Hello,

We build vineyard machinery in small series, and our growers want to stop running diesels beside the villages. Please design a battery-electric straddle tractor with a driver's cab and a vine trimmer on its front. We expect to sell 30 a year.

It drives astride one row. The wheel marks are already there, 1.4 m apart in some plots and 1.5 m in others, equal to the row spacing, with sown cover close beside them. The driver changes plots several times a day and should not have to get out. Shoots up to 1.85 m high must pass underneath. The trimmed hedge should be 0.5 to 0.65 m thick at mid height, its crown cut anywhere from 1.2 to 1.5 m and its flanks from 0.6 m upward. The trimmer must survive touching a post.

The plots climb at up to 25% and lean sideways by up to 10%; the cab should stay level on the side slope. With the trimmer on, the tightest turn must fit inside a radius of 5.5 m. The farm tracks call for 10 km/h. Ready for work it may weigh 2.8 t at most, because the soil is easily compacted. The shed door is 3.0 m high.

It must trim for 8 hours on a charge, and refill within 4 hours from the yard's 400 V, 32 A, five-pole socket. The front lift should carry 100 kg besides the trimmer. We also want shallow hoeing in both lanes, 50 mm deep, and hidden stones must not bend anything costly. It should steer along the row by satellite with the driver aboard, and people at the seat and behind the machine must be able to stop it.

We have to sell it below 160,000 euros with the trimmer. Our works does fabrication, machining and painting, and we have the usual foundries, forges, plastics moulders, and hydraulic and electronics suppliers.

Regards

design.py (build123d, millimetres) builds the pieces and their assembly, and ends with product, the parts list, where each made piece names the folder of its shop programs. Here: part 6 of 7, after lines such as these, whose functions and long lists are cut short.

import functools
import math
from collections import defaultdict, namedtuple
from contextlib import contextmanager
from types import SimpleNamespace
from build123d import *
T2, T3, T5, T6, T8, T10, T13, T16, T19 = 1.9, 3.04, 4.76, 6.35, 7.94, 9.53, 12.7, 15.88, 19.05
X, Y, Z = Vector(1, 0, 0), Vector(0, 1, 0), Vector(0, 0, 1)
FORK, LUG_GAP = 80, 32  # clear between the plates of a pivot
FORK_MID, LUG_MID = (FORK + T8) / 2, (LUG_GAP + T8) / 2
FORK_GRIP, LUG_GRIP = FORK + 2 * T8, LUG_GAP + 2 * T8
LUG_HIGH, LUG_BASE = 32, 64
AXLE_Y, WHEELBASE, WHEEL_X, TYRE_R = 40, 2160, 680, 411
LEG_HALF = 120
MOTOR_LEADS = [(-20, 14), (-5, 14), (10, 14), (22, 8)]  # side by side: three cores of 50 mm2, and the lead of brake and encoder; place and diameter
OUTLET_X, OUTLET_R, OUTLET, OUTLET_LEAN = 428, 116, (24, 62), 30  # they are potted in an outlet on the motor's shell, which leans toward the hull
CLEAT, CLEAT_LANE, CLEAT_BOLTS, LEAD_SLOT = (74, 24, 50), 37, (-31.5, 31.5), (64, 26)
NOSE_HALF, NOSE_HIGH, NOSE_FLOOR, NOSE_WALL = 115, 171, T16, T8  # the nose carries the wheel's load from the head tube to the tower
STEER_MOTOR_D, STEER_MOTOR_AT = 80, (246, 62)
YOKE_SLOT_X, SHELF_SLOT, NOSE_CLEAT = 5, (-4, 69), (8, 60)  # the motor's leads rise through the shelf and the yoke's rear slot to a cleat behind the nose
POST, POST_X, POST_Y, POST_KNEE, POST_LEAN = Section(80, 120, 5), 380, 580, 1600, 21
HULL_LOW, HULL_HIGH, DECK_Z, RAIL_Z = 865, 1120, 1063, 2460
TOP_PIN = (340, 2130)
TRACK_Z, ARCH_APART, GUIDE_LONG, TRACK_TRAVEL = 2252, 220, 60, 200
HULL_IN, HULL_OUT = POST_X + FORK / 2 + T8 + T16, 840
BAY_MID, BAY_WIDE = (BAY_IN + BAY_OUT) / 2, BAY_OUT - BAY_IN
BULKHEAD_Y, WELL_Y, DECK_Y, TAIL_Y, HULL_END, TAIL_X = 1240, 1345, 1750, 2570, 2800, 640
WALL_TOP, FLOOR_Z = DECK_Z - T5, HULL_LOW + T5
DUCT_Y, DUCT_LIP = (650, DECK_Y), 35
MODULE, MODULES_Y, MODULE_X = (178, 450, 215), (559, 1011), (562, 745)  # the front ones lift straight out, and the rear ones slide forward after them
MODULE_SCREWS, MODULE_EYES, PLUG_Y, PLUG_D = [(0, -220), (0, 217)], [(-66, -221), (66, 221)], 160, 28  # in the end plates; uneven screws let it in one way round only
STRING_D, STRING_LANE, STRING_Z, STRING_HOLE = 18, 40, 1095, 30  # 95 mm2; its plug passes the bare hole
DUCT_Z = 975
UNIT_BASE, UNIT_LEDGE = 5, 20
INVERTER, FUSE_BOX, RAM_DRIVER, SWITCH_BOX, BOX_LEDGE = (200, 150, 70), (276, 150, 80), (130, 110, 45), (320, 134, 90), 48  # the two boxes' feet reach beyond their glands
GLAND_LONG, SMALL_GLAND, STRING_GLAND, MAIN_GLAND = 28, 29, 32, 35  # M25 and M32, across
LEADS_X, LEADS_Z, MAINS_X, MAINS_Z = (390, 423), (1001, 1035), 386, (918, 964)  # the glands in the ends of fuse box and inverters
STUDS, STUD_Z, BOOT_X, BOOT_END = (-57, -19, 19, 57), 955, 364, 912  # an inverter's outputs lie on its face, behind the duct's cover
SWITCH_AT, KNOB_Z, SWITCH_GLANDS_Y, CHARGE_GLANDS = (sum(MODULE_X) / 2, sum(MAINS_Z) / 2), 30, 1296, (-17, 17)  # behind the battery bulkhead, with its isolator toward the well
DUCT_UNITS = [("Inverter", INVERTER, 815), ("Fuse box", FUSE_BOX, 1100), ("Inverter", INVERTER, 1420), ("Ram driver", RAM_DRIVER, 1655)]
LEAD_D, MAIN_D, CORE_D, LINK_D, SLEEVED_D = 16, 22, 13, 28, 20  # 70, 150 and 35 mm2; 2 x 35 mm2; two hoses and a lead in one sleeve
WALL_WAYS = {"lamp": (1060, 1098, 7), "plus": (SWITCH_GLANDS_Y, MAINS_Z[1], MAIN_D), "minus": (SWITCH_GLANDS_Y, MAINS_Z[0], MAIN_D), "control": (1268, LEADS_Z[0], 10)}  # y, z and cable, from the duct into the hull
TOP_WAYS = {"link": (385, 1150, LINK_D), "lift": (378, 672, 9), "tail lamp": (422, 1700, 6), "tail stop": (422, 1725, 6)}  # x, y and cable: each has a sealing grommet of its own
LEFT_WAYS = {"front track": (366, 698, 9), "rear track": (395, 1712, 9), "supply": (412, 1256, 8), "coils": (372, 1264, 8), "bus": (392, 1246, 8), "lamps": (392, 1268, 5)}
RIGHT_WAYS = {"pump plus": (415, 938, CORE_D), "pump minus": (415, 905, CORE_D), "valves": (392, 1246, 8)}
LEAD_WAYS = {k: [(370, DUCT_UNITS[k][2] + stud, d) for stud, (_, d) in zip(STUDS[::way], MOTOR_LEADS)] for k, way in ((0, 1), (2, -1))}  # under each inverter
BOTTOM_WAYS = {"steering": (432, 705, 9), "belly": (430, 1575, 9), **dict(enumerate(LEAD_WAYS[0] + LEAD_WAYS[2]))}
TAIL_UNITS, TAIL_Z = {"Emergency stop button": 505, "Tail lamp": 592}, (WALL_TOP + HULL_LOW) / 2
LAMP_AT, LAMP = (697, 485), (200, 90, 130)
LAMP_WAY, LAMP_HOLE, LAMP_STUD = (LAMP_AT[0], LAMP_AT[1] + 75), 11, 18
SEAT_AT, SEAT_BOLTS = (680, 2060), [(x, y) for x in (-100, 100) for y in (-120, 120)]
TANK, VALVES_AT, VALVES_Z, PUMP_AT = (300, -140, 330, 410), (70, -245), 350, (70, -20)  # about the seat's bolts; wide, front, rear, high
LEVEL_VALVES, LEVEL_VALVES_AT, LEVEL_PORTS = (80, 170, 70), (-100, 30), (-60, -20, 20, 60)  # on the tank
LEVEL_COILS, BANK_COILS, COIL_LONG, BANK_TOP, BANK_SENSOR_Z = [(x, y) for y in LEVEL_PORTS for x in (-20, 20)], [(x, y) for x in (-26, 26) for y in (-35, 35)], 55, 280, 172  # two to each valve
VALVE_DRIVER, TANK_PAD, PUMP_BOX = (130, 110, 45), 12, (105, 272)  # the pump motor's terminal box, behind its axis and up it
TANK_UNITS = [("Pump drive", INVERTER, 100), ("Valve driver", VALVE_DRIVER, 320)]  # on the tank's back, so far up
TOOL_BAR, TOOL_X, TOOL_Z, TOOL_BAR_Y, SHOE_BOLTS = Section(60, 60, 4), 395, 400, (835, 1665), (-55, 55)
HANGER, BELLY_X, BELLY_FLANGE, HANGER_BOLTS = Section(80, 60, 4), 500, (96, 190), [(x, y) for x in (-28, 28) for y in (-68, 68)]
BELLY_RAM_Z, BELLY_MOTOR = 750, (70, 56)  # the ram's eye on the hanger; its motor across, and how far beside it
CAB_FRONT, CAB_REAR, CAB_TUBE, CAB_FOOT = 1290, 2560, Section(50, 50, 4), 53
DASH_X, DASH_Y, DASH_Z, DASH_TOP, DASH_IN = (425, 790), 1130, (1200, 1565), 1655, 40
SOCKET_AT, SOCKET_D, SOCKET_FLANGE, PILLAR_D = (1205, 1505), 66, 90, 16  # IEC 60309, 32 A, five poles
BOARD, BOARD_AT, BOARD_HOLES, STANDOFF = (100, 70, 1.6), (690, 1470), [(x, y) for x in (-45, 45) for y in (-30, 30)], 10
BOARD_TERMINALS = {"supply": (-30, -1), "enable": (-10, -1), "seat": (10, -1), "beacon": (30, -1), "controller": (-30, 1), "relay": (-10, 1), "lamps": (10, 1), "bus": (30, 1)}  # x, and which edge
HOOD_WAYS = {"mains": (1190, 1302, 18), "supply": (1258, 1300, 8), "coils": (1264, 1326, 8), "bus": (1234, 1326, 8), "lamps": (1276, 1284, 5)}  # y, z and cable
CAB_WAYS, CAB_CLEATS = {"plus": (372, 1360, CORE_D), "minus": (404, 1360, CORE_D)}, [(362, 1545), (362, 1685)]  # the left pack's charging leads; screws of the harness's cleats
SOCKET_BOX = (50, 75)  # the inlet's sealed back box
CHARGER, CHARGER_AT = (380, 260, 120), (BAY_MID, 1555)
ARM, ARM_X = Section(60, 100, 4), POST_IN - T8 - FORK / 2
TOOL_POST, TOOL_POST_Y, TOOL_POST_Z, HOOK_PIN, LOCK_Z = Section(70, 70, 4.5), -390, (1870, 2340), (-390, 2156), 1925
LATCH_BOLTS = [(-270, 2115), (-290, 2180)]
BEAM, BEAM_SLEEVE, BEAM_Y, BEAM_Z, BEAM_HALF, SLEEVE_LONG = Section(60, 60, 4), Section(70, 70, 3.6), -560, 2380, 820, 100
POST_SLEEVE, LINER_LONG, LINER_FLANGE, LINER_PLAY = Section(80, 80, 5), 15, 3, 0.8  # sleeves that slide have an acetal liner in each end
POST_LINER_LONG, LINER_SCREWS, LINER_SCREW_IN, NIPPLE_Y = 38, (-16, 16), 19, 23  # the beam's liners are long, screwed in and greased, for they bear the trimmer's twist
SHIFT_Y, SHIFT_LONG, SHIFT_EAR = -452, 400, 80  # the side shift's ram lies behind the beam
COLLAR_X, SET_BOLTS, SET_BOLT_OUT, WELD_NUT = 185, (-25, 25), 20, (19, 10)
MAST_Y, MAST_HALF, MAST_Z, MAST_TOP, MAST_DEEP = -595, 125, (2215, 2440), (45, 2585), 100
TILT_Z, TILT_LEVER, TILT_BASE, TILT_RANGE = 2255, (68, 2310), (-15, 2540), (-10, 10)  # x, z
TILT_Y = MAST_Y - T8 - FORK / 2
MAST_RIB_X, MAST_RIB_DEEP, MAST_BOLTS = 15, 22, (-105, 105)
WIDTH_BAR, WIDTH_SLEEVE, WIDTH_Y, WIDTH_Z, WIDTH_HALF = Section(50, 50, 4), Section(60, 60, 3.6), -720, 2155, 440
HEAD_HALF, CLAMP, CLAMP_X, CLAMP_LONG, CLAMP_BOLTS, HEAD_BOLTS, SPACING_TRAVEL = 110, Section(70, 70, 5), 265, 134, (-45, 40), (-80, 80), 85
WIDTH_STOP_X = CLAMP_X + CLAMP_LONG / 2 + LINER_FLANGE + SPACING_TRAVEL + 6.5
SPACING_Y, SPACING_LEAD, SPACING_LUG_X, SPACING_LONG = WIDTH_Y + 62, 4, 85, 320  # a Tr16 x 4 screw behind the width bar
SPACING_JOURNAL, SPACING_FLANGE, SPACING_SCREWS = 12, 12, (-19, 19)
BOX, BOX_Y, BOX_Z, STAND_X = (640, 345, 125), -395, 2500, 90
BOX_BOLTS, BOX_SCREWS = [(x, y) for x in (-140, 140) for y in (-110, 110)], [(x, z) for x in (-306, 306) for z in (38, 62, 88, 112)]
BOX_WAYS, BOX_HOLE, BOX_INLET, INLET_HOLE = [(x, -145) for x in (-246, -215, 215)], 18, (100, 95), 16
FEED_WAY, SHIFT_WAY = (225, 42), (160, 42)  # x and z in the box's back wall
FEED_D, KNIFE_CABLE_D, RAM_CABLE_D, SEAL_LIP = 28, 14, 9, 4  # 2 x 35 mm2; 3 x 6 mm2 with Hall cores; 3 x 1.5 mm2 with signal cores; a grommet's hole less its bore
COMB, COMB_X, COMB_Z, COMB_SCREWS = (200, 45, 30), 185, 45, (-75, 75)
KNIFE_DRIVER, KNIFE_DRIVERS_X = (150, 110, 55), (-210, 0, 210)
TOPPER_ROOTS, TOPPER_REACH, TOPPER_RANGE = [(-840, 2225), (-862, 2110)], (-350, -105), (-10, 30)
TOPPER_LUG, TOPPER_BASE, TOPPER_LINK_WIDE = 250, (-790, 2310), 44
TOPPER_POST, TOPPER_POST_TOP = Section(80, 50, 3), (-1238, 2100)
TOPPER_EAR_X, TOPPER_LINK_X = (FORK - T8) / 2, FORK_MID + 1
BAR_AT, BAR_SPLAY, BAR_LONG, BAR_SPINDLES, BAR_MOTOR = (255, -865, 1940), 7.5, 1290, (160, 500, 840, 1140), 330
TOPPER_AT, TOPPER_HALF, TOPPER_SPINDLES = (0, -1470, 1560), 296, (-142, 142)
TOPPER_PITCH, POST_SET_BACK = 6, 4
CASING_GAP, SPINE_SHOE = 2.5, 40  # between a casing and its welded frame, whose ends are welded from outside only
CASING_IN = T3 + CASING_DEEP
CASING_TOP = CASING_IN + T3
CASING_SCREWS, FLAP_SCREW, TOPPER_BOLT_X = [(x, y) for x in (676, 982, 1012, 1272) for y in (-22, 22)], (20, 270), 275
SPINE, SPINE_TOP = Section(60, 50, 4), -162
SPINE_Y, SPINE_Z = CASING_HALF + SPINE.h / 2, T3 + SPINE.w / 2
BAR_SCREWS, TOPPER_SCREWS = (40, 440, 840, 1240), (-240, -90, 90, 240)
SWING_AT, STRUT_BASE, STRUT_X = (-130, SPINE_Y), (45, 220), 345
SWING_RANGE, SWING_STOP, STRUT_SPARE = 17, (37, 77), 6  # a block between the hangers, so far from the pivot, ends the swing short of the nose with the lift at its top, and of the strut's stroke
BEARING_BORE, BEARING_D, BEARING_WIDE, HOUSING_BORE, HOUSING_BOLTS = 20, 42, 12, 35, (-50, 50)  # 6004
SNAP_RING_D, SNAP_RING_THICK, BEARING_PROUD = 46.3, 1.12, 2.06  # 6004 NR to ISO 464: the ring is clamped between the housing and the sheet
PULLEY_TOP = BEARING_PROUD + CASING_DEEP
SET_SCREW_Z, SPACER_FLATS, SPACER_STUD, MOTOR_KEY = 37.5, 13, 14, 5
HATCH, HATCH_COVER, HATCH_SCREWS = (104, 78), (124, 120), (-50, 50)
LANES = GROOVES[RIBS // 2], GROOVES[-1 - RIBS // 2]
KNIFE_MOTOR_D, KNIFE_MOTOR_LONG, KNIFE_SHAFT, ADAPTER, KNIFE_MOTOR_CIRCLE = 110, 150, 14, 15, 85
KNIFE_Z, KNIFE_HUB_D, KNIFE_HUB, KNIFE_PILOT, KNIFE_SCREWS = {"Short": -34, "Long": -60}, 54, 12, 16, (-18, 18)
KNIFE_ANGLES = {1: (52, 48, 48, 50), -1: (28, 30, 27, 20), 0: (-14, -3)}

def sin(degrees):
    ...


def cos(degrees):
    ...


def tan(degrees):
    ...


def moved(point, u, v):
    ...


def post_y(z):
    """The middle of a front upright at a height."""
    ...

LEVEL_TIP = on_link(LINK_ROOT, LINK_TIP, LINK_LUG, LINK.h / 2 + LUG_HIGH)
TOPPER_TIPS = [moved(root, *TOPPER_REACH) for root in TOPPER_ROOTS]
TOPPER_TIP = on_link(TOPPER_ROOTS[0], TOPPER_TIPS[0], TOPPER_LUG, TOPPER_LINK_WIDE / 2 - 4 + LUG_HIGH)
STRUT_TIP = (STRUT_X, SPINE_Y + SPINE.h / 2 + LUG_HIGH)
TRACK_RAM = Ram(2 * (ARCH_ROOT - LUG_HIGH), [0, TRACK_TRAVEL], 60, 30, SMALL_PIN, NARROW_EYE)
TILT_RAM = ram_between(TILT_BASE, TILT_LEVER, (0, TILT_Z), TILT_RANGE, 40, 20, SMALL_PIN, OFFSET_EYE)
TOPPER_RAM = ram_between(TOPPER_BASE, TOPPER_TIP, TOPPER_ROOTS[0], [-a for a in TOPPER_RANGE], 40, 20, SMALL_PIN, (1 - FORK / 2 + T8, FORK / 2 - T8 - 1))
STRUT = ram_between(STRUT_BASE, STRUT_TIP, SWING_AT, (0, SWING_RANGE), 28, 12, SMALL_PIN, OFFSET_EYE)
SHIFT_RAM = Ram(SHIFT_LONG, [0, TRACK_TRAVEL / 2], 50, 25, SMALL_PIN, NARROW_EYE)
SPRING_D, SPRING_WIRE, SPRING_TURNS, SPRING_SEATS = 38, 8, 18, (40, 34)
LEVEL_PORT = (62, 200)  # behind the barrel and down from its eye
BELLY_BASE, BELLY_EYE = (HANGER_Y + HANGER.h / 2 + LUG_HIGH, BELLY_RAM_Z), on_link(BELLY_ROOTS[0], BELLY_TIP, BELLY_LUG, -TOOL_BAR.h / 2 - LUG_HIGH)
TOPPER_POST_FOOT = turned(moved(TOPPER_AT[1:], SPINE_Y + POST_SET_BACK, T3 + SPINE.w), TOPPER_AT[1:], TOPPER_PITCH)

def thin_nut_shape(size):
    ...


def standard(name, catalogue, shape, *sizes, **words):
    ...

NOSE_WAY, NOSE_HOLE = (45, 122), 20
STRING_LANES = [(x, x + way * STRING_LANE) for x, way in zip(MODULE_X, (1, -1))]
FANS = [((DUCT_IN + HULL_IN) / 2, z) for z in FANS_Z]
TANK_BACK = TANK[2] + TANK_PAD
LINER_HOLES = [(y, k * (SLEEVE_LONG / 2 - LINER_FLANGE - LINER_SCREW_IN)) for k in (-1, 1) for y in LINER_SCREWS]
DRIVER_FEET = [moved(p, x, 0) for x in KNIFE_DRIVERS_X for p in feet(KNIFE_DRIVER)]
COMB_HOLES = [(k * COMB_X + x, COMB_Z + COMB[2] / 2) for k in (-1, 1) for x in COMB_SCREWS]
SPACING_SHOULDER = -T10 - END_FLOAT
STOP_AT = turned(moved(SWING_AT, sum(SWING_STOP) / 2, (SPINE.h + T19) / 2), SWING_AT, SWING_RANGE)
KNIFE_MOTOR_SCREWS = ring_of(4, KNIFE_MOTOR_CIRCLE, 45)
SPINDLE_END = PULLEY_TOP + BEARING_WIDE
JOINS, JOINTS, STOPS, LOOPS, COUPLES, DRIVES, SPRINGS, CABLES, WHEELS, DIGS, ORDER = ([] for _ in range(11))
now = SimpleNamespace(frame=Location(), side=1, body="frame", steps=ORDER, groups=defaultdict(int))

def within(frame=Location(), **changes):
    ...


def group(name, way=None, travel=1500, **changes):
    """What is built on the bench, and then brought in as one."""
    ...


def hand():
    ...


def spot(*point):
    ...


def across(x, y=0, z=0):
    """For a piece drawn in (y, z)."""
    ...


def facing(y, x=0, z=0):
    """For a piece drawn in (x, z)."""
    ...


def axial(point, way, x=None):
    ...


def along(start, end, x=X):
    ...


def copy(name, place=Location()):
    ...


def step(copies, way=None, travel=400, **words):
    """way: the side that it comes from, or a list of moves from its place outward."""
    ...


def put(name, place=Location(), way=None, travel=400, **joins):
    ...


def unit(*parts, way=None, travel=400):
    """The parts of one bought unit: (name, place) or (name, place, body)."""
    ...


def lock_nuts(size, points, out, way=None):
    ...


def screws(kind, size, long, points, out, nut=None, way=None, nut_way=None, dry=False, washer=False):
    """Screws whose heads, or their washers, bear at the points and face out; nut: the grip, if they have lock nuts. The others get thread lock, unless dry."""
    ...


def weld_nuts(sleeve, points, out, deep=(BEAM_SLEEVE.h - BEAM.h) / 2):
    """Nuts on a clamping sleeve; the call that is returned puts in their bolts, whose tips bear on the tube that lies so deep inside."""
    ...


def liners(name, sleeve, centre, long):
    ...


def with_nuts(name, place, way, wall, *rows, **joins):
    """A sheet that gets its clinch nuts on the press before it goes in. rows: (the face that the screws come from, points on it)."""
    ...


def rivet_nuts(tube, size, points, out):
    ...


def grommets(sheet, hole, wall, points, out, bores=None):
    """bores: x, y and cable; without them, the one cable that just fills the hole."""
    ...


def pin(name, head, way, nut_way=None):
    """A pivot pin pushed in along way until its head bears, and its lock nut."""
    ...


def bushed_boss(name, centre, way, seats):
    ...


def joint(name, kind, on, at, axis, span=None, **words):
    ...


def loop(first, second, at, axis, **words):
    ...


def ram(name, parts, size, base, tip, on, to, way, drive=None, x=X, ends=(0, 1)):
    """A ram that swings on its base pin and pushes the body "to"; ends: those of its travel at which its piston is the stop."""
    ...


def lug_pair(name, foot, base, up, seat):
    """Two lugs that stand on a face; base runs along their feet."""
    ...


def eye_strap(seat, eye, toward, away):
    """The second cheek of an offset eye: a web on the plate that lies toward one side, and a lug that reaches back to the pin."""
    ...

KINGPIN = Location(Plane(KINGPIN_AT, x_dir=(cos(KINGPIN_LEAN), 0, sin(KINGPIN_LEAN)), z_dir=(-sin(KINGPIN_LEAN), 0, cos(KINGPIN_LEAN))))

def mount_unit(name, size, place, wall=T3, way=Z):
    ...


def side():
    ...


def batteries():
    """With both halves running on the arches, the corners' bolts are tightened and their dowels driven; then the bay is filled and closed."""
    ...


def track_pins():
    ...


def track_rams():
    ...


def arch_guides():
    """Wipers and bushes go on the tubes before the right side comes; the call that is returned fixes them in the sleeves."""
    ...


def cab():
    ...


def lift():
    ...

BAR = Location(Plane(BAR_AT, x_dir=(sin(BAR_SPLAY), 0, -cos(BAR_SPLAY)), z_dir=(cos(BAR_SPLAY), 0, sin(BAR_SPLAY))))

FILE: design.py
TOPPER = Pos(TOPPER_AT) * Rot(TOPPER_PITCH, 0, 0)
SPINE_AT = axial((0, SPINE_Y, SPINE_Z), X, Z)
CYLINDER_FORCE = {"rated": 4900, "peak": 8000, "speed": 20, "brake": True}  # pull and push at 10 MPa; the brake is a pair of load-holding valves
SMALL_RAM_FORCE = {"rated": 5000, "peak": 6000, "speed": 8, "brake": True}


def cutter(name, spine, sheet, casing, spindles, motor_x, screws_x, belts, angles, casing_screws=()):
    """Deflector, spindles, belts, casing with its motor, and knives, on a spine that is already there."""
    bar, here, knives = now.body, Location(), [f"{name} knife {k + 1}" for k in range(len(spindles))]
    motor = joint(f"{name} motor", "hinge", bar, (motor_x, 0, 0), Z)
    rivet_nuts(spine, 8, [(x, SPINE_Y, T3) for x in screws_x], -Z)
    with_nuts(sheet, here, -Z, T3, (axial((0, 0, 0), -Z), [(motor_x, y) for y in HATCH_SCREWS]))
    screws("Button screw", 8, 16, [(x, SPINE_Y, 0) for x in screws_x], -Z)
    pulleys, kinds = {}, [("Long", "Short")[k % 2] for k in range(len(spindles))]

    def bearing(kind, place, knife):
        return unit((f"{kind} bearing outer ring", place), (f"{kind} bearing inner ring", place, knife), way=Z, travel=30)[0]

    for x, knife, kind, angle in zip(spindles, knives, kinds, angles):
        with within(Pos(x, 0)):
            joint(knife, "hinge", bar, (0, 0, 0), Z)
            with group("spindle", -Z, 150):
                seat = put("Inner bearing housing", axial((0, 0, 0), -Z))
                JOINS.append([bearing("Fixed", axial((0, 0, BEARING_PROUD), -Z), knife), seat, "press"])
                put("Spindle seal", axial((0, 0, 0), -Z), -Z, 20, press=seat)
                with within(body=knife):
                    put(f"{kind} spindle", Rot(0, 0, angle), -Z, 120)
            step([copy("Casing spacer", Pos(v, 0)) for v in HOUSING_BOLTS], Z, 80)
            with within(body=knife):
                pulleys[knife] = put("Spindle pulley", way=Z, travel=80)
                screws("Set screw", 5, 8, [(0, -BEARING_BORE / 2 - 8, SET_SCREW_Z)], -Y)
    with group("casing", Z, 150):
        with_nuts(casing, here, None, T3, (Pos(0, 0, CASING_TOP), casing_screws))
        if casing_screws:
            screws("Button screw", 6, 10, [(*p, CASING_TOP) for p in casing_screws], Z)
        with within(Pos(motor_x, 0)):
            put("Motor adapter", way=Z)
            DRIVES.append({"joint": motor, "by": unit(("Knife motor", here), ("Knife motor rotor", here, motor), way=Z), "rated": 4, "peak": 8, "speed": 24000})
            screws("Button screw", 6, 30, [(*p, CASING_IN) for p in KNIFE_MOTOR_SCREWS], -Z)
            with within(body=motor):
                with group("motor pulley", -Z, 80):
                    pulleys[motor] = put("Motor pulley")
                    screws("Set screw", 5, 8, [(0, -KNIFE_SHAFT / 2 - 8, SET_SCREW_Z)], -Y)
    stations = dict(zip([motor, *knives], [motor_x, *spindles]))
    for belt, lane, first, second in belts:
        driver, follower = [motor, *knives][first], [motor, *knives][second]
        band = copy(belt, Pos(stations[driver], 0, LANES[lane]) * Rot(0, 0, 180 * (stations[follower] < stations[driver])))
        step([band], in_place="wound")  # endless: it is hung on its spindles before the casing goes on, and rolled onto the motor's pulley through the hatch
        COUPLES.append({"follows": follower, "drive": driver, "between": [pulleys[follower], pulleys[driver]], "belt": band})
    put("Hatch cover", Pos(motor_x, 0, -T2 / 2), -Z)
    screws("Button screw", 6, 10, [(motor_x, y, -T2) for y in HATCH_SCREWS], -Z)
    for x, knife, kind, angle in zip(spindles, knives, kinds, angles):
        with within(Pos(x, 0)):
            bearing("Spindle", Pos(0, 0, PULLEY_TOP), knife)  # its outer ring floats in the housing
            with within(body=knife):
                put(standard("Spindle nut, thread lock", "ISO4035 M16", thin_nut_shape, 16), Pos(0, 0, SPINDLE_END), Z, 30)
            put("Outer bearing housing", Pos(0, 0, CASING_TOP), Z, 80)
            put("Spindle cover", Pos(0, 0, CASING_TOP + T19 + T3 / 2), Z)
            screws("Bolt", 8, 40, [(v, 0, CASING_TOP + T19 + T3) for v in HOUSING_BOLTS], Z)
    for kind, x, knife, angle in sorted(zip(kinds, spindles, knives, angles), reverse=True):
        with within(Pos(x, 0) * Rot(0, 0, angle), body=knife):
            put("Left knife", axial((0, 0, KNIFE_Z[kind]), -Z), -Z, 60)
            put("Knife cap", Pos(0, 0, KNIFE_Z[kind] - T3 - T5 / 2), -Z, 60)
            screws("Bolt", 8, 20, [(v, 0, KNIFE_Z[kind] - T3 - T5) for v in KNIFE_SCREWS], -Z)


def side_bar():
    """A clamp that a screw winds along the width bar, and the cutter bar that swings back from it."""
    clamp, bar = f"{hand()} spacing", f"{hand()} bar"
    with group("side bar", X, 400, body=clamp):
        sleeve = put("Bar clamp", axial((CLAMP_X, WIDTH_Y, WIDTH_Z), X, Z))
        tighten = weld_nuts(sleeve, [(CLAMP_X + x, WIDTH_Y - CLAMP.h / 2, WIDTH_Z) for x in CLAMP_BOLTS], -Y, (CLAMP.h - WIDTH_BAR.h) / 2)
        put("Clamp crest", facing(WIDTH_Y, CLAMP_X, WIDTH_Z + CLAMP.w / 2), Z, weld=sleeve)
        put("Spacing nut lug", across(CLAMP_X - T10 / 2, SPACING_Y, WIDTH_Z), Y, weld=sleeve)
        with within(BAR):
            hangers = [put(name, Pos(0, 0, SPINE_Z + k * FORK_MID), X, weld=sleeve) for name, k in (("Inner hanger", -1), ("Outer hanger", 1))]
            eye_strap(hangers[1], (*STRUT_BASE, SPINE_Z), Z, -X)
            swing_stop = put("Swing stop", Pos(*STOP_AT, SPINE_Z) * Rot(0, 0, SWING_RANGE) * Rot(90, 0, 0), Y, weld=hangers)
        ends = liners("Clamp liner", sleeve, (CLAMP_X, WIDTH_Y, WIDTH_Z), CLAMP_LONG)
        with within(BAR):
            joint(bar, "hinge", clamp, (*SWING_AT, SPINE_Z), Z, (0, SWING_RANGE))
            with group("cutter bar", X, 400, body=bar):
                spine = put("Bar spine", SPINE_AT)
                press_in = bushed_boss("Trimmer boss", (*SWING_AT, SPINE_Z), Z, spine)
                caps = [put("Bar end", across(x), -Y, weld=spine) for x in (-T5 / 2, BAR_LONG + T5 / 2)]
                put("Bar gusset", Pos(0, 0, CASING_IN), -Y, weld=[spine, caps[0]])
                put("Spine shoe", Pos(BAR_LONG + T5 - SPINE_SHOE / 2, 0), Y + Z, 60, weld=spine)
                lug_pair("Trimmer lug", (STRUT_X, SPINE_Y + SPINE.h / 2, SPINE_Z), X, Y, spine)
                press_in()
                put("Spine plug", axial((BAR_LONG + T5, SPINE_Y, SPINE_Z), X, Z), X, 30, press=spine)
            pin("Fork pin", (*SWING_AT, SPINE_Z + FORK_GRIP / 2), -Z)
            STOPS.append({"joint": bar, "at": SWING_RANGE, "between": [spine, swing_stop]})
            base, tip = Vector(*STRUT_BASE, SPINE_Z), Vector(*STRUT_TIP, SPINE_Z)
            *_, spring = ram(f"{hand()} strut", ("Strut tube", "Strut rod", "Breakaway spring"), STRUT, base, tip, clamp, bar, Y, x=Z, ends=[1])
            STOPS.append({"joint": f"{hand()} strut", "at": STRUT.travel[0], "between": [spine, swing_stop]})
            way = (tip - base).normalized()
            SPRINGS.append({"copy": spring, "from": [f"{hand()} strut mount", spot(base + way * SPRING_SEATS[0])], "to": [f"{hand()} strut", spot(tip - way * (SPRING_SEATS[1] + 6))]})
            pin("Eye pin", base - Z * LUG_GRIP / 2, Z)
            with within(body=bar):
                pin("Lug pin", tip - Z * LUG_GRIP / 2, Z)
                cutter(bar, spine, "Left deflector", "Bar casing", BAR_SPINDLES, BAR_MOTOR, BAR_SCREWS, (("Motor belt", 0, 0, 1), ("Motor belt", 1, 0, 2), ("Long belt", 0, 2, 3), ("Short belt", 1, 3, 4)),
                       KNIFE_ANGLES[now.side], CASING_SCREWS)
                screws("Button screw", 6, 12, [(*FLAP_SCREW, 0)], -Z, T3)
    screw = joint(f"{hand()} spacing screw", "hinge", "head", (CLAMP_X, SPACING_Y, WIDTH_Z), X, [k * 360 * SPACING_TRAVEL / SPACING_LEAD for k in (-1, 1)])
    pair = unit(("Spacing nut", across(CLAMP_X, SPACING_Y, WIDTH_Z), clamp), ("Spacing screw", across(SPACING_LUG_X, SPACING_Y, WIDTH_Z), screw), way=X, travel=250)
    COUPLES.append({"follows": clamp, "drive": screw, "ratio": -now.side * SPACING_LEAD / 360, "between": pair, "unit": True})
    with within(body=screw):
        lock_nuts(10, [(SPACING_LUG_X + SPACING_SHOULDER, SPACING_Y, WIDTH_Z)], -X)
    with within(body=clamp):
        screws("Cap screw", 5, 20, [(CLAMP_X + SPACING_FLANGE, SPACING_Y, WIDTH_Z + z) for z in SPACING_SCREWS], X)
        bolt = tighten()[0]
    joint(clamp, "slide", "head", (CLAMP_X, WIDTH_Y, WIDTH_Z), X, (-SPACING_TRAVEL, SPACING_TRAVEL), holds_by=[bolt, "Width bar-1"])
    stop_at = [(WIDTH_STOP_X, WIDTH_Y, WIDTH_Z + WIDTH_BAR.h / 2)]
    rivet_nuts("Width bar-1", 8, stop_at, Z)
    stop = screws("Cap screw", 8, 12, stop_at, Z)[0]
    STOPS.extend({"joint": clamp, "at": k * SPACING_TRAVEL, "between": [liner, other]} for k, liner, other in zip((-1, 1), ends, ("Head sleeve-1", stop)))


def topper():
    upper = joint("upper topper link", "hinge", "head", (0, *TOPPER_ROOTS[0]), -X, TOPPER_RANGE)
    lower = joint("lower topper link", "hinge", "head", (0, *TOPPER_ROOTS[1]), -X)
    deck = joint("topper", "hinge", upper, (0, *TOPPER_TIPS[0]), -X)
    loop(lower, deck, (0, *TOPPER_TIPS[1]), X)
    reach = Vector(0, *TOPPER_REACH).normalized()
    up = reach.cross(X)
    for body, name, root, rise in ((lower, "Lower topper link", TOPPER_ROOTS[1], -8), (upper, "Upper topper link", TOPPER_ROOTS[0], TOPPER_LINK_WIDE / 2 - 4)):
        with within(body=body), group("topper link", -Y, 500):
            seat = Vector(0, *root) + reach * TOPPER_LUG + up * rise
            web = put("Topper link web", axial(seat - up * T8 / 2, up))
            for k in (-1, 1):
                put(name, axial((k * TOPPER_LINK_X, *root), -X, reach), X * k, weld=web)
            if body == upper:
                lug_pair("Trimmer lug", seat, reach, up, web)
        pin("Topper pin", (-TOPPER_LINK_X - T8 / 2, *root), X)
    ram("topper height", ("Topper cylinder", "Topper cylinder rod"), TOPPER_RAM, (0, *TOPPER_BASE), (0, *TOPPER_TIP), "head", upper, Z, CYLINDER_FORCE)
    pin("Bracket pin", (-FORK / 2, *TOPPER_BASE), X)
    with within(body=upper):
        pin("Lug pin", (-LUG_GRIP / 2, *TOPPER_TIP), X)
    with within(body=deck):
        with group("topper", -Y, 400):
            with within(TOPPER):
                spine = put("Topper spine", SPINE_AT)
                for k in (-1, 1):
                    end = put("Topper end", across(k * (TOPPER_HALF + T5 / 2)), X * k, weld=spine)
                    put("Spine plug", axial((k * (TOPPER_HALF + T5), SPINE_Y, SPINE_Z), X * k, Z), X * k, 30, press=[end, spine])
            post = put("Topper post", along((0, *TOPPER_POST_FOOT), (0, *TOPPER_POST_TOP)), Z, weld=spine)
            for k in (-1, 1):
                put("Topper ear", across(k * TOPPER_EAR_X), Y, weld=post)
            with within(TOPPER):
                rivet_nuts(spine, 8, [(k * TOPPER_BOLT_X, SPINE_Y, T3 + SPINE.w) for k in (-1, 1)], Z)
                screws("Bolt", 8, 50, [(k * TOPPER_BOLT_X, SPINE_Y, T3 + SPINE.w + 32) for k in (-1, 1)], Z)  # they lock extensions in the spine's ends
                cutter(deck, spine, "Topper deck", "Topper casing", TOPPER_SPINDLES, 0, TOPPER_SCREWS, (("Topper belt", 0, 0, 1), ("Topper belt", 1, 0, 2)), KNIFE_ANGLES[0])
        for tip in TOPPER_TIPS:
            pin("Topper pin", (-TOPPER_LINK_X - T8 / 2, *tip), X)


def head():
    sleeve = put("Head sleeve", axial((0, WIDTH_Y, WIDTH_Z), X, Z))
    stub = put("Head stub", axial((0, WIDTH_Y + WIDTH_SLEEVE.h / 2, WIDTH_Z), Y), Y, weld=sleeve)
    levers = [put("Head lever", facing(TILT_Y + k * LUG_MID), Z, weld=stub) for k in (-1, 1)]
    press_in = bushed_boss("Trimmer boss", (0, TILT_Y, TILT_Z), Y, levers)
    for k in (-1, 1):
        put("Head bracket", across(k * TOPPER_EAR_X), -Y, weld=sleeve)
        put("Spacing screw lug", across(k * (SPACING_LUG_X - T10 / 2), SPACING_Y, WIDTH_Z), Y, weld=sleeve)
    tighten = weld_nuts(sleeve, [(x, WIDTH_Y - WIDTH_SLEEVE.h / 2, WIDTH_Z) for x in HEAD_BOLTS], -Y)
    press_in()
    put("Width bar", axial((0, WIDTH_Y, WIDTH_Z), X), X, 900)
    tighten()


SHIFT_Z = TOOL_POST_Z[1] + LUG_HIGH

def tool_frame():
    centre = lambda x: (x, BEAM_Y, BEAM_Z)
    nuts = lambda sleeve, xs, out: weld_nuts(sleeve, [Vector(centre(x)) + out * BEAM_SLEEVE.h / 2 for x in xs], out)
    base, tip = Vector(ARM_X, SHIFT_Y, SHIFT_Z), Vector(ARM_X - SHIFT_LONG, SHIFT_Y, SHIFT_Z)
    sleeve = put("Mast sleeve", axial(centre(0), X, -Y))
    mast = put("Mast", way=-Y, weld=sleeve)
    put("Mast rib", across(MAST_RIB_X), Z, weld=[mast, sleeve])
    put("Mast bridge", facing(TILT_Y - FORK_MID), -Y, weld=mast)
    eye_strap(mast, (TILT_BASE[0], TILT_Y, TILT_BASE[1]), Y, Z)
    for k in (-1, 1):
        put("Shift ear", Pos(tip.X, BEAM_Y + BEAM_SLEEVE.h / 2, SHIFT_Z + k * LUG_MID), Y, weld=sleeve)
    stands = [put("Box stand", across(k * STAND_X), Z, weld=sleeve) for k in (-1, 1)]
    put("Box shelf", Pos(0, BOX_Y, BOX_Z - T5 / 2), Z, weld=stands)
    tighten = nuts(sleeve, MAST_BOLTS, -Z)
    beam = put("Cross beam", axial(centre(0), X), X, 1200)
    tighten()
    pair = unit(("Shift ram case", axial(base, -X), "left hook"), ("Shift ram rod", axial(base, -X, Z)), way=Y)
    pin("Lug pin", tip - Z * LUG_GRIP / 2, Z)
    for side_sign in (1, -1):
        with within(side=side_sign):
            with group("collar", X, 800):
                collar = put("Beam collar", axial(centre(COLLAR_X), X, Z))
                front, top = nuts(collar, [COLLAR_X + x for x in SET_BOLTS], -Y), nuts(collar, [COLLAR_X], Z)
            front(), top(55)
            with within(body=f"{hand()} hook"):
                with group("tool post", X, 800):
                    post = put("Tool post", Pos(ARM_X, TOOL_POST_Y))
                    put("Post crush tube", axial((ARM_X, TOOL_POST_Y, LOCK_Z), Y), Y, 80, weld=post)
                    press_in = bushed_boss("Arm boss", (ARM_X, *HOOK_PIN), X, post)
                    arm = put("Tool post arm", axial((ARM_X, MAST_Y, TOOL_POST_Z[1] - TOOL_POST.h / 2), Y), -Y, weld=post)
                    guide = put("Post sleeve", axial(centre(ARM_X), X), Z, weld=arm)
                    park = weld_nuts(guide, [Vector(centre(ARM_X)) + Z * POST_SLEEVE.h / 2], Z, POST_SLEEVE.wall + 2)  # run back in work; it locks the post on a stored trimmer
                    if side_sign > 0:
                        lug_pair("Arm lug", base - Z * LUG_HIGH, X, Z, arm)
                    put("Post plug", axial((ARM_X, MAST_Y, TOOL_POST_Z[1] - TOOL_POST.h / 2), -Y), -Y, 30, press=arm)
                    press_in()
                    for way in (-X, X):
                        put("Post liner", axial(Vector(centre(ARM_X)) + way * (SLEEVE_LONG / 2 - LINER_FLANGE), way), way, POST_LINER_LONG + 5)
                    screws("Button screw", 6, 8, [(ARM_X + x, BEAM_Y + y, BEAM_Z + POST_SLEEVE.h / 2) for y, x in LINER_HOLES], Z)
                    put("Grease nipple", Pos(ARM_X, BEAM_Y + NIPPLE_Y, BEAM_Z + POST_SLEEVE.h / 2), Z, 10)
                park()
            put("Beam plug", axial(centre(BEAM_HALF), X), X, 40, press=beam)
    joint("side shift", "slide", "left hook", centre(ARM_X), -X, SHIFT_RAM.travel, after={"track": TRACK_TRAVEL})  # half of what the track widens keeps the mast over the row
    STOPS.extend({"joint": "side shift", "at": end, "between": pair[::-1]} for end in SHIFT_RAM.travel)
    DRIVES.append({"joint": "side shift", "by": pair, **SMALL_RAM_FORCE})
    with within(body="left hook"):
        pin("Lug pin", base + Y * LUG_GRIP / 2, -Y)
    loop("right hook", "side shift", centre(-ARM_X), Z, type="slot", along=[1, 0, 0])  # the right post's lined sleeve slides on the beam; both lifts run in step on their encoders


def control_box():
    with within(Pos(0, BOX_Y, BOX_Z)):
        wall = facing(-BOX[1] / 2)
        box = with_nuts("Control box", Location(), Z, T3, (Pos(0, 0, T3), DRIVER_FEET), (wall, BOX_SCREWS + COMB_HOLES), (Rot(0, 0, 180) * wall, BOX_SCREWS))
        grommets(box, BOX_HOLE, T3, [(*p, 0) for p in BOX_WAYS], -Z)
        grommets(box, INLET_HOLE, T3, [(BOX[0] / 2, *BOX_INLET)], X)
        for (x, z), d in ((FEED_WAY, FEED_D), (SHIFT_WAY, RAM_CABLE_D)):
            grommets(box, d + SEAL_LIP, T3, [(x, BOX[1] / 2, z)], Y)
        screws("Bolt", 8, 20, [(*p, T3) for p in BOX_BOLTS], Z, T3 + T5)
        for x in KNIFE_DRIVERS_X:
            mount_unit("Knife driver", KNIFE_DRIVER, Pos(x, 0, T3))
        with group("box lid", Z, 400):
            lid = put("Control box lid")
            for k in (-1, 1):
                put("Lid gasket", Pos(k * (BOX[0] / 2 - 5), 0, BOX[2] + T3), -Z, 150, glue=lid)
        for k in (-1, 1):
            screws("Button screw", 6, 10, [(x, k * (BOX[1] / 2 + T2), z) for x, z in BOX_SCREWS], Y * k)
        step([copy("Cable comb", Pos(k * COMB_X, -BOX[1] / 2 - T2, COMB_Z)) for k in (-1, 1)], -Y)
        screws("Button screw", 6, 12, [(x, -BOX[1] / 2 - T2 - T3, z) for x, z in COMB_HOLES], -Y)


def trimmer():
    with within(body="side shift"), group("trimmer", -Y, 1500):
        tool_frame()
        joint("head", "hinge", "side shift", (0, TILT_Y, TILT_Z), -Y, TILT_RANGE)
        with group("head", -Z, 300, body="head"):
            head()
        pin("Fork pin", (0, MAST_Y, TILT_Z), -Y)
        base, tip = ((x, TILT_Y, z) for x, z in (TILT_BASE, TILT_LEVER))
        barrel, _, block = ram("tilt", ("Tilt cylinder", "Tilt cylinder rod", "Tilt valve block"), TILT_RAM, base, tip, "side shift", "head", [-X * 70, Z * 40, -Y * 300], CYLINDER_FORCE, Y)
        JOINS.append([block, barrel, "weld"])  # as bought
        pin("Eye pin", Vector(base) - Y * LUG_GRIP / 2, Y)
        with within(body="head"):
            pin("Lug pin", Vector(tip) + Y * LUG_GRIP / 2, -Y)
            for side_sign in (1, -1):
                with within(side=side_sign):
                    side_bar()
            topper()
        control_box()
    for side_sign in (1, -1):
        with within(side=side_sign), within(body=f"{hand()} hook"):
            outer = ARM_X + FORK / 2 + T8
            put("Hook keeper", across(outer + T8 / 2), X)
            screws("Bolt", 12, 35, [(outer + T8, *p) for p in LATCH_BOLTS], X, 2 * T8)
            pin("Hook pin", (outer - FORK_GRIP, *HOOK_PIN), X)
            put("Clamping lever", axial((ARM_X, TOOL_POST_Y - TOOL_POST.h / 2, LOCK_Z), -Y), [-Y * 91, X * 200])


def tractor():
    side()
    joint("track", "slide", "frame", (0, 0, TRACK_Z), -X, TRACK_RAM.travel)  # the controller moves it only while the wheels roll
    track_rams()
    track_pins()
    fix_guides = arch_guides()
    with within(side=-1, body="track"):
        with group("right side", X, 1500):
            side()
        track_pins()
    fix_guides()
    for side_sign, body in ((1, "frame"), (-1, "track")):
        with within(side=side_sign, body=body):
            batteries()
    cab()
    for side_sign, body in ((1, "frame"), (-1, "track")):
        with within(side=side_sign, body=body):
            lift()
    trimmer()


# ================================================================ Cables and hoses
def run(*corners, on=None, easy=False, tight=False):
    """A length that goes with one body. Its corners are bent to four diameters, to a good three if tight, or as wide as they allow if easy."""
    body, points = on or now.body, [Vector(spot(p)) for p in corners]

    def laid(d):
        ways = [(b - a).normalized() for a, b in zip(points, points[1:])]
        turns = [0, *[tan(u.get_angle(v) / 2) + 1e-6 for u, v in zip(ways, ways[1:])], 0]
        room = [(b - a).length / (s + t or 1) for a, b, s, t in zip(points, points[1:], turns, turns[1:])]
        path = [(points[0], ways[0])]
        for k in range(1, len(ways)):
            back = turns[k] * min(room[k - 1], room[k], 400 if easy else (3.2 if tight else 4) * d)
            path += [(points[k] - ways[k - 1] * back, ways[k - 1]), (points[k] + ways[k] * back, ways[k])]
        path.append((points[-1], ways[-1]))
        path = [(p, way) for k, (p, way) in enumerate(path) if not k or (p - path[k - 1][0]).length > 2]
        return [[body, [round(v, 2) for v in p], [round(v, 4) for v in way]] for p, way in path]
    return laid


def cable(d, *runs, finish="black rubber"):
    """Between two runs it hangs free; the last corners of the first shape a bight that lasts through the joint's range."""
    CABLES.append({"d": d, "finish": finish, "through": [point for laid in runs for point in laid(d)]})


def unit_face(index, way):
    """The front or rear end of a unit in the duct."""
    _, size, y = DUCT_UNITS[index]
    return y + way * (size[0] / 2 - (BOX_LEDGE if size == FUSE_BOX else UNIT_LEDGE))


def gland_end(index, way):
    return unit_face(index, way) + way * GLAND_LONG


def behind_post(x, y, z):
    """A point of a cable that rises at y behind the front upright, and leans back with it."""
    return x, y + max(z - POST_KNEE + 20, 0) * tan(POST_LEAN), z


def up_post(x, y, top):
    return behind_post(x, y, POST_KNEE - 20), behind_post(x, y, top)


FUSE_FRONT, FUSE_REAR, UNIT_TOP, OVER_UNITS = gland_end(1, -1), gland_end(1, 1), DUCT_Z + INVERTER[1] / 2, 1084
SWITCH_TOP, CHARGE_Z, CHARGER_TOP, CHARGER_RIB = SWITCH_AT[1] + SWITCH_BOX[1] / 2 + GLAND_LONG, 1078, FLOOR_Z + CHARGER[2], CHARGER[1] / 11
DRIVER_FRONT, DRIVER_TOP, OVER_DUCT = unit_face(3, -1), DUCT_Z + RAM_DRIVER[1] / 2, HULL_HIGH + 30
POWER, RED, EARTH, SIGNAL, SAFETY = "#d9631a rubber", "#b3202c rubber", "#9fbf2a rubber", "grey rubber", "yellow rubber"
POLES = (RED, "black rubber")


def from_driver(k, way, top):
    """Forward along the duct's wall, out of its top, and up the front upright."""
    (x, y, _), start, z = way, 1625 + 15 * k, 1062 + 12 * k
    return (432, start, DRIVER_TOP), (432, start, z), (434, y + 130, z), (x, y + 70, z), (x, y, z), *up_post(x, y, top)


def from_fuse_top(lane, top, hole):
    """A thin cable from the fuse box's terminals, up through the duct's top."""
    start = unit_face(1, 1) - 10
    return (lane, start, UNIT_TOP), (lane, start, OVER_UNITS), (lane, hole[1], OVER_UNITS), (*hole, HULL_HIGH - T3), (*hole, top)


def from_front_glands(k, top):
    """A core of the 160 A branch, from the fuse box up to the duct's top."""
    (x, y, _), z = list(RIGHT_WAYS.values())[k], LEADS_Z[1 - k]
    return (LEADS_X[1], FUSE_FRONT, z), (x, y, z), (x, y, top)


def into_charging_gland(k):
    x = SWITCH_AT[0] + CHARGE_GLANDS[k]
    return (x, SWITCH_GLANDS_Y, CHARGE_Z), (x, SWITCH_GLANDS_Y, SWITCH_TOP)


def battery_wiring():
    """Two modules in series make a string; both strings end on the switch box, and that feeds the fuse box through the wall."""
    (front, rear), z, plug = MODULES_Y, STRING_Z, PLUG_D / 2
    box_end = SWITCH_AT[0] - SWITCH_BOX[0] / 2 + BOX_LEDGE
    into_box = lambda x: ((x, SWITCH_GLANDS_Y, z), (x, SWITCH_GLANDS_Y, SWITCH_TOP))
    for x, lane in STRING_LANES:
        cable(STRING_D, run((x, front + PLUG_Y + plug, z), (x, rear - PLUG_Y - plug, z)), finish=POWER)
        cable(STRING_D, run((x, rear + PLUG_Y + plug, z), *into_box(x), tight=True), finish=RED)
        cable(STRING_D, run((x, front - PLUG_Y + plug, z), (x, front + 30, z), (lane, front + 130, z), *into_box(lane), tight=True))
    for name, finish in zip(("plus", "minus"), POLES):
        y, level, d = WALL_WAYS[name]
        cable(d, run((box_end - GLAND_LONG, y, level), (MAINS_X, y + 2, level), (MAINS_X, FUSE_REAR, level), tight=True), finish=finish)
    y, level, d = WALL_WAYS["control"]
    cable(d, run((box_end, y, level - 8), (box_end - 60, y, level), (LEADS_X[1], y + 4, level), (LEADS_X[1], FUSE_REAR, level), tight=True), finish=SIGNAL)


def wheel_leads():
    """Single cores, side by side in cleats; they stay under the duct and inside the leg, and nowhere come inboard of them."""
    front, rear, level = f"front {hand()}", f"rear {hand()}", HULL_LOW - CLEAT_LANE

    def out_of_duct(k, n, way):
        (x, y, _), lane = LEAD_WAYS[k][n], TOOL_X + MOTOR_LEADS[n][0]
        return (BOOT_X, y, BOOT_END), (x + 4, y - way, level), (lane, y + way * (68 + 8 * n), level)

    def outlet(u, y, way, far=0):
        return OUTLET_X + u, y + way * (OUTLET_R + far) * sin(OUTLET_LEAN), TYRE_R + (OUTLET_R + far) * cos(OUTLET_LEAN)

    for n, (u, d) in enumerate(MOTOR_LEADS):
        x = TOOL_X + u
        with within(KINGPIN):
            lane, y = NOSE_CLEAT[0] + u, NOSE_HALF + CLEAT_LANE
            behind_nose = run((lane, 290, 60), (lane, 262, 130), (lane, y, 130), (lane, y, 30), on=f"{front} carrier", tight=True)
            bight = (KINGPIN * Pos(lane + 7, 162, -140)).position
        cable(d, run(*out_of_duct(0, n, -1), (x, 625, level), (x, 595, level - 40), tight=True), behind_nose,
              run(bight, outlet(u - 4, AXLE_Y - 9, 1, 120), outlet(u, AXLE_Y, 1), on=f"{front} steering", tight=True))
        axle, lane = AXLE_Y + WHEELBASE, POST_X + u
        y = axle - LEG_HALF + T8 + CLEAT_LANE
        cable(d, run(*out_of_duct(2, n, 1), (x, 1745, level), (x, 1765, level - 40), tight=True),
              run((lane, 2028, level - 40), (lane, 2048, level), (lane, y, level), (lane, y, 660), outlet(u, axle, -1, 34), outlet(u, axle, -1), on=f"{rear} carrier", tight=True))


def drive_wiring():
    for first, second in ((0, 1), (1, 2)):
        for z, finish in zip(LEADS_Z, POLES):
            cable(LEAD_D, run((LEADS_X[0], gland_end(first, 1), z), (LEADS_X[0], gland_end(second, -1), z)), finish=finish)
        start, end = unit_face(first, 1) - 14, unit_face(second, -1) + 14
        cable(6, run(*[(382, y, UNIT_TOP + up) for y, up in ((start, 0), (start, 22), (end, 22), (end, 0))]), finish=SIGNAL)
    cable(CORE_D, run((LEADS_X[1], FUSE_REAR, LEADS_Z[1]), (LEADS_X[1], 1250, LEADS_Z[1]), (412, 1310, 1064), (412, 1520, 1064), (418, 1575, 1018), (418, DRIVER_FRONT, 1018)), finish=POWER)
    wheel_leads()
    with within(KINGPIN):
        (x, z), (motor_x, motor_z) = NOSE_WAY, STEER_MOTOR_AT
        into_nose = run((46, 280, 20), (52, 240, z), (x, 160, z), (x, 45, z), (150, 35, z + 18), (motor_x, 20, z + 18), (motor_x, 20, motor_z + STEER_MOTOR_D / 2), on=f"front {hand()} carrier")
    x, y, d = BOTTOM_WAYS["steering"]
    cable(d, run((420, DRIVER_FRONT, 980), (420, 1580, 980), (353, 1545, 978), (353, y - 5, 978), (x, y, 950), (x, y, 830), (439, y - 34, 830), (438, 600, 830), (434, 570, 790), tight=True), into_nose)
    cable(RAM_CABLE_D, run(*from_driver(0, TOP_WAYS["lift"], 1760), behind_post(322, TOP_WAYS["lift"][1], 1870), (322, 600, 1870), (322, 520, 1780), (322, 470, 1800)),
          run((ARM_X, 385, 1904), (ARM_X, 354, 1911), on=f"{hand()} lift mount"))
    with within(along((BELLY_X, *BELLY_BASE), (BELLY_X, *BELLY_EYE))):
        motor_d, beside = BELLY_MOTOR
        into_ram = run(*[(-beside, -motor_d / 2 - out, far) for out, far in ((30, 190), (30, 110), (0, 110))], on=f"{hand()} belly lift mount")
    x, y, d = BOTTOM_WAYS["belly"]
    cable(d, run((x, DRIVER_FRONT, 935), (x, y, 935), (x, y, 832), (438, y - 75, 832), (438, 1225, 832), (438, 1190, 765), tight=True), into_ram)
    for (x, z), level in zip(FANS, (950, 1000)):
        cable(4, run((415, unit_face(3, 1), level), (415, 1718, level), (x, 1742, z), (x, DUCT_Y[1] + T3 + 4, z)))


def lamp_wiring():
    (y, z, d), lamp_y = WALL_WAYS["lamp"], LAMP_WAY[1]
    cable(d, run((405, y, UNIT_TOP), (405, y, z), (480, y, z), (515, y, z + 12), (653, y, z + 12), (653, 720, z - 4), (LAMP_AT[0], 650, z - 6), (LAMP_AT[0], lamp_y, z - 6), (LAMP_AT[0], lamp_y, 1180),
                 (LAMP_AT[0], LAMP_AT[1] + LAMP[1] / 2, 1180)))
    for k, (way, name, top, finish) in enumerate((("tail lamp", "Tail lamp", 65, "black rubber"), ("tail stop", "Emergency stop button", 34, SAFETY))):
        (x, y, d), start, z, lane, end = TOP_WAYS[way], 1165 + 15 * k, 1094 - 10 * k, 453 - 6.5 * k, TAIL_UNITS[name]
        cable(d, run((x, start, UNIT_TOP), (x, start, z), (x, y, z), (x, y, OVER_DUCT + 10 - 12 * k), (lane, 1790, OVER_DUCT - 12 * k), (lane, 1860, DECK_Z + 5), (lane, 2680 + 40 * k, DECK_Z + 5), (end, 2770, DECK_Z + 12),
                     (end, HULL_END + 20, DECK_Z + 12), (end, HULL_END + 20, TAIL_Z + top)), finish=finish)


def across_arch(y, top, left, right, front=True, tight=False):
    """Up one upright, in a bight under the canopy, and down the other."""
    def over(x):
        corner, turn = (Vector(behind_post(v, y, top) if front else (v, y, top)) for v in (x, 150))
        return corner, turn, turn + (0, 150, -130), turn + (-100, 150, -130)

    first = run(*left, *over(left[-1][0]), tight=tight)
    with within(side=-1, body="track"):
        return first, run(*over(right[0][0])[::-1], *right, tight=tight)


def hull_wiring():
    x, y, d = TOP_WAYS["link"]
    link = (x, y, UNIT_TOP), (x, y, 1235), (360, 1000, 1235), (360, 900, 1235), (385, 712, 1235), (385, 712, POST_KNEE - 20)
    cable(d, *across_arch(712, 2330, link, link[::-1]))
    way = LEFT_WAYS["front track"]
    cable(RAM_CABLE_D, run(*from_driver(1, way, TRACK_Z), behind_post(220, way[1], TRACK_Z), (220, post_y(TRACK_Z) + 42, TRACK_Z)))
    x, y, d = LEFT_WAYS["rear track"]
    cable(d, run((408, 1690, DRIVER_TOP), (408, 1690, 1050), (x, y, 1090), (x, y, OVER_DUCT + 25), (420, 1800, OVER_DUCT + 25), (447, 1900, 1112), (447, 2480, 1112), (437, 2560, 1260), (437, 2760, 1560), (437, 2830, 1650),
                 (380, 2820, 1900), (380, 2820, TRACK_Z), (220, 2820, TRACK_Z), (220, POST_Y + WHEELBASE + 42, TRACK_Z)))


def charger_wiring():
    """The charger has an output of its own for each pack, so that no charge goes through the link."""
    (y, z, d), lane = HOOD_WAYS["mains"], ((356, 1000, 1275), (356, 728, 1275), (356, 728, POST_KNEE - 20))
    inlet = (DASH_X[1] - SOCKET_BOX[1] - GLAND_LONG, *SOCKET_AT), (625, *SOCKET_AT), (560, y, z), (356, y, z), *lane
    cable(d, *across_arch(728, 2270, inlet, (*lane[::-1], (356, 1400, 1275), (BAY_MID, 1400, 1275), (BAY_MID, 1400, CHARGER_TOP))))
    for k, (x, z, d) in enumerate(CAB_WAYS.values()):
        lane, well, over = 350 + 14 * k, (480 + 20 * k, 1362 + 20 * k), 1190 + 20 * k
        post, down = ((lane, 774, 1310), (lane, 774, POST_KNEE - 20)), (BAY_MID - (4 - k) * CHARGER_RIB, 1460 - 20 * k)
        left = (*into_charging_gland(k)[::-1], (580 + 30 * k, 1335 + 20 * k, CHARGE_Z), (*well, CHARGE_Z), (*well, over), (x, 1338, over), (x, 1338, z), (x, 1200, z), (lane, 1000, 1310), *post)
        cable(d, *across_arch(774, 2340 + 18 * k, left, (*post[::-1], (lane, 1420 - 20 * k, 1310), (*down, 1310), (*down, CHARGER_TOP)), tight=True))
        with within(side=-1, body="track"):
            up = (BAY_MID + (2 * k - 1) * CHARGER_RIB, 1450)
            cable(d, run((*up, CHARGER_TOP), (*up, CHARGE_Z), *into_charging_gland(k), tight=True))
    with within(side=-1, body="track"):
        cable(6, run((720, CHARGER_AT[1] - CHARGER[0] / 2 + UNIT_LEDGE, 930), (720, BULKHEAD_Y + T3 + SWITCH_BOX[2], 930)), finish=SIGNAL)


def power_unit_wiring():
    """The pump's drive and the valve driver are on the tank's back; every coil and sensor has its own lead."""
    (x0, y0), (drive_z, driver_z), top = SEAT_AT, (DECK_Z + z for *_, z in TANK_UNITS), DECK_Z + TANK[3]
    back = y0 + TANK_BACK
    driver_y, driver_foot = back + VALVE_DRIVER[2] / 2, driver_z - VALVE_DRIVER[1] / 2
    for k in (0, 1):
        level, y, z = 1180 + 16 * k, back + HULL_IN - LEADS_X[0], drive_z + DUCT_Z - LEADS_Z[1 - k]
        out = from_front_glands(k, level)
        cable(CORE_D, run(*out, (out[-1][0], 1930, level), (495, 2040, level), (495, y, z), (x0 - INVERTER[0] / 2 + UNIT_LEDGE - GLAND_LONG, y, z), tight=True))
    for stud, (u, d) in zip(STUDS, MOTOR_LEADS):
        y, lane, (box_y, box_z) = back + HULL_IN - BOOT_X, x0 + PUMP_AT[0] + u, moved(PUMP_BOX, y0 + PUMP_AT[1], top)
        cable(d, run((x0 + stud, y, drive_z + DUCT_Z - BOOT_END), (x0 + stud, y, 1280), (lane, y - 12, 1520), (lane, 2260, box_z), (lane, box_y, box_z)))
    x, y, d = RIGHT_WAYS["valves"]
    cable(d, run(*from_fuse_top(x, 1215, (x, y)), (x, 1900, 1215), (512, 2060, 1215), (512, driver_y, 1270), (x0 - 30, driver_y, 1270), (x0 - 30, driver_y, driver_foot)), finish=SIGNAL)
    cable(6, run((x0, driver_y, driver_foot), (x0, driver_y, drive_z + INVERTER[1] / 2)), finish=SIGNAL)

    def to_driver(*start):
        lane, _, level = start[-1]
        z = driver_z + 0.85 * (lane - 560)
        cable(4, run(*start, (lane, driver_y, level), (lane, driver_y, z), (x0 - VALVE_DRIVER[0] / 2 + UNIT_LEDGE, driver_y, z)))

    (x, y), block_top, level = moved(SEAT_AT, *LEVEL_VALVES_AT), top + LEVEL_VALVES[2], 1625
    for k, (u, v) in enumerate(LEVEL_COILS):
        lane = x + u + 5 * (k // 2) - 8
        to_driver((lane, y + v, block_top + COIL_LONG), (lane, y + v, level))
    for k, v in enumerate(LEVEL_PORTS):  # each cylinder's sensor lead leaves its sleeve at a socket on the block
        to_driver((x - LEVEL_VALVES[0] / 2, y + v, block_top - 14), (505 + 5 * k, y + v, block_top - 14))
    (x, y), z = moved(SEAT_AT, *VALVES_AT), DECK_Z + VALVES_Z
    for k, (u, v) in enumerate(sorted(BANK_COILS, key=lambda p: p[::-1])):
        lane, at = 572 + 5 * k, y + v + u / 4
        to_driver((x + u, at, z + BANK_TOP), (x + u, at, z + BANK_TOP + 22), (lane, at, z + BANK_TOP + 22), (lane, 2000, level))
    to_driver((x, y + 100, z + BANK_SENSOR_Z), (x, y + 130, z + BANK_SENSOR_Z), (612, y + 130, level))
    for k in (0, 1):  # pressure and return
        cable(16, run((x + 50 * k - 25, y + 65, 1560), (x + 50 * k - 25, y + 135, 1560), (x + 50 * k - 25, y + 135, top)))


def levelling_hoses():
    """Each cylinder's two hoses and its sensor's lead lie in one sleeve, which comes in through a bracket's window."""
    def ram_port(corner, shift, way):
        with within(Pos(0, shift) * along((POST_X, *TOP_PIN), (POST_X, *LEVEL_TIP))):
            return run(*[(0, -LEVEL_PORT[0] - out, LEVEL_PORT[1]) for out in (15, 0)[::way]], on=f"{corner} levelling mount")

    window_at = lambda shift, way: ((POST_X + 92 * way, 525 + shift, 1885), (POST_X + 60 * way, 485 + shift, 1895))
    x, y = moved(SEAT_AT, *LEVEL_VALVES_AT)
    port = lambda k, lane: [(v, y + LEVEL_PORTS[k], DECK_Z + TANK[3] + LEVEL_VALVES[2] / 2) for v in (x - LEVEL_VALVES[0] / 2, lane)]
    forward = lambda k, lane, x: (*port(k, lane), (lane, 1900 + 30 * k, 1250), (x, 1700, 1137), (x, 860, 1137))
    with within(side=-1, body="track"):
        cable(SLEEVED_D, run(*forward(0, 472, 527), (500, 730, 1300), (472, 700, 1870), *window_at(0, 1)), ram_port("front right", 0, 1))
        cable(SLEEVED_D, run(*port(3, 472), (490, 2790, 1560), (472, 2810, 1870), *window_at(WHEELBASE, 1)), ram_port("rear right", WHEELBASE, 1))
    down = (*window_at(0, -1)[::-1], (288, 820, 1885), behind_post(288, 752, 2050))
    cable(SLEEVED_D, ram_port("front left", 0, -1), *across_arch(752, 2330, down, ((390, 752, POST_KNEE - 20), (390, 752, 1540), (392, 800, 1430), (470, 820, 1300), *forward(1, 450, 505)[::-1])))
    down = (*window_at(WHEELBASE, -1)[::-1], (288, 2850, 1885), (288, 2850, 2050))
    cable(SLEEVED_D, ram_port("rear left", WHEELBASE, -1), *across_arch(2850, 2330, down, ((410, 2850, 1750), (450, 2850, 1510), *port(2, 450)[::-1]), False))


def terminal(name, out=0):
    """The wire entry of a terminal block on the stop board, or a point that far out from it."""
    x, edge = BOARD_TERMINALS[name]
    return BOARD_AT[0] + x, CAB_FRONT + T3 - STANDOFF - 7, BOARD_AT[1] + edge * (BOARD[1] / 2 + out)
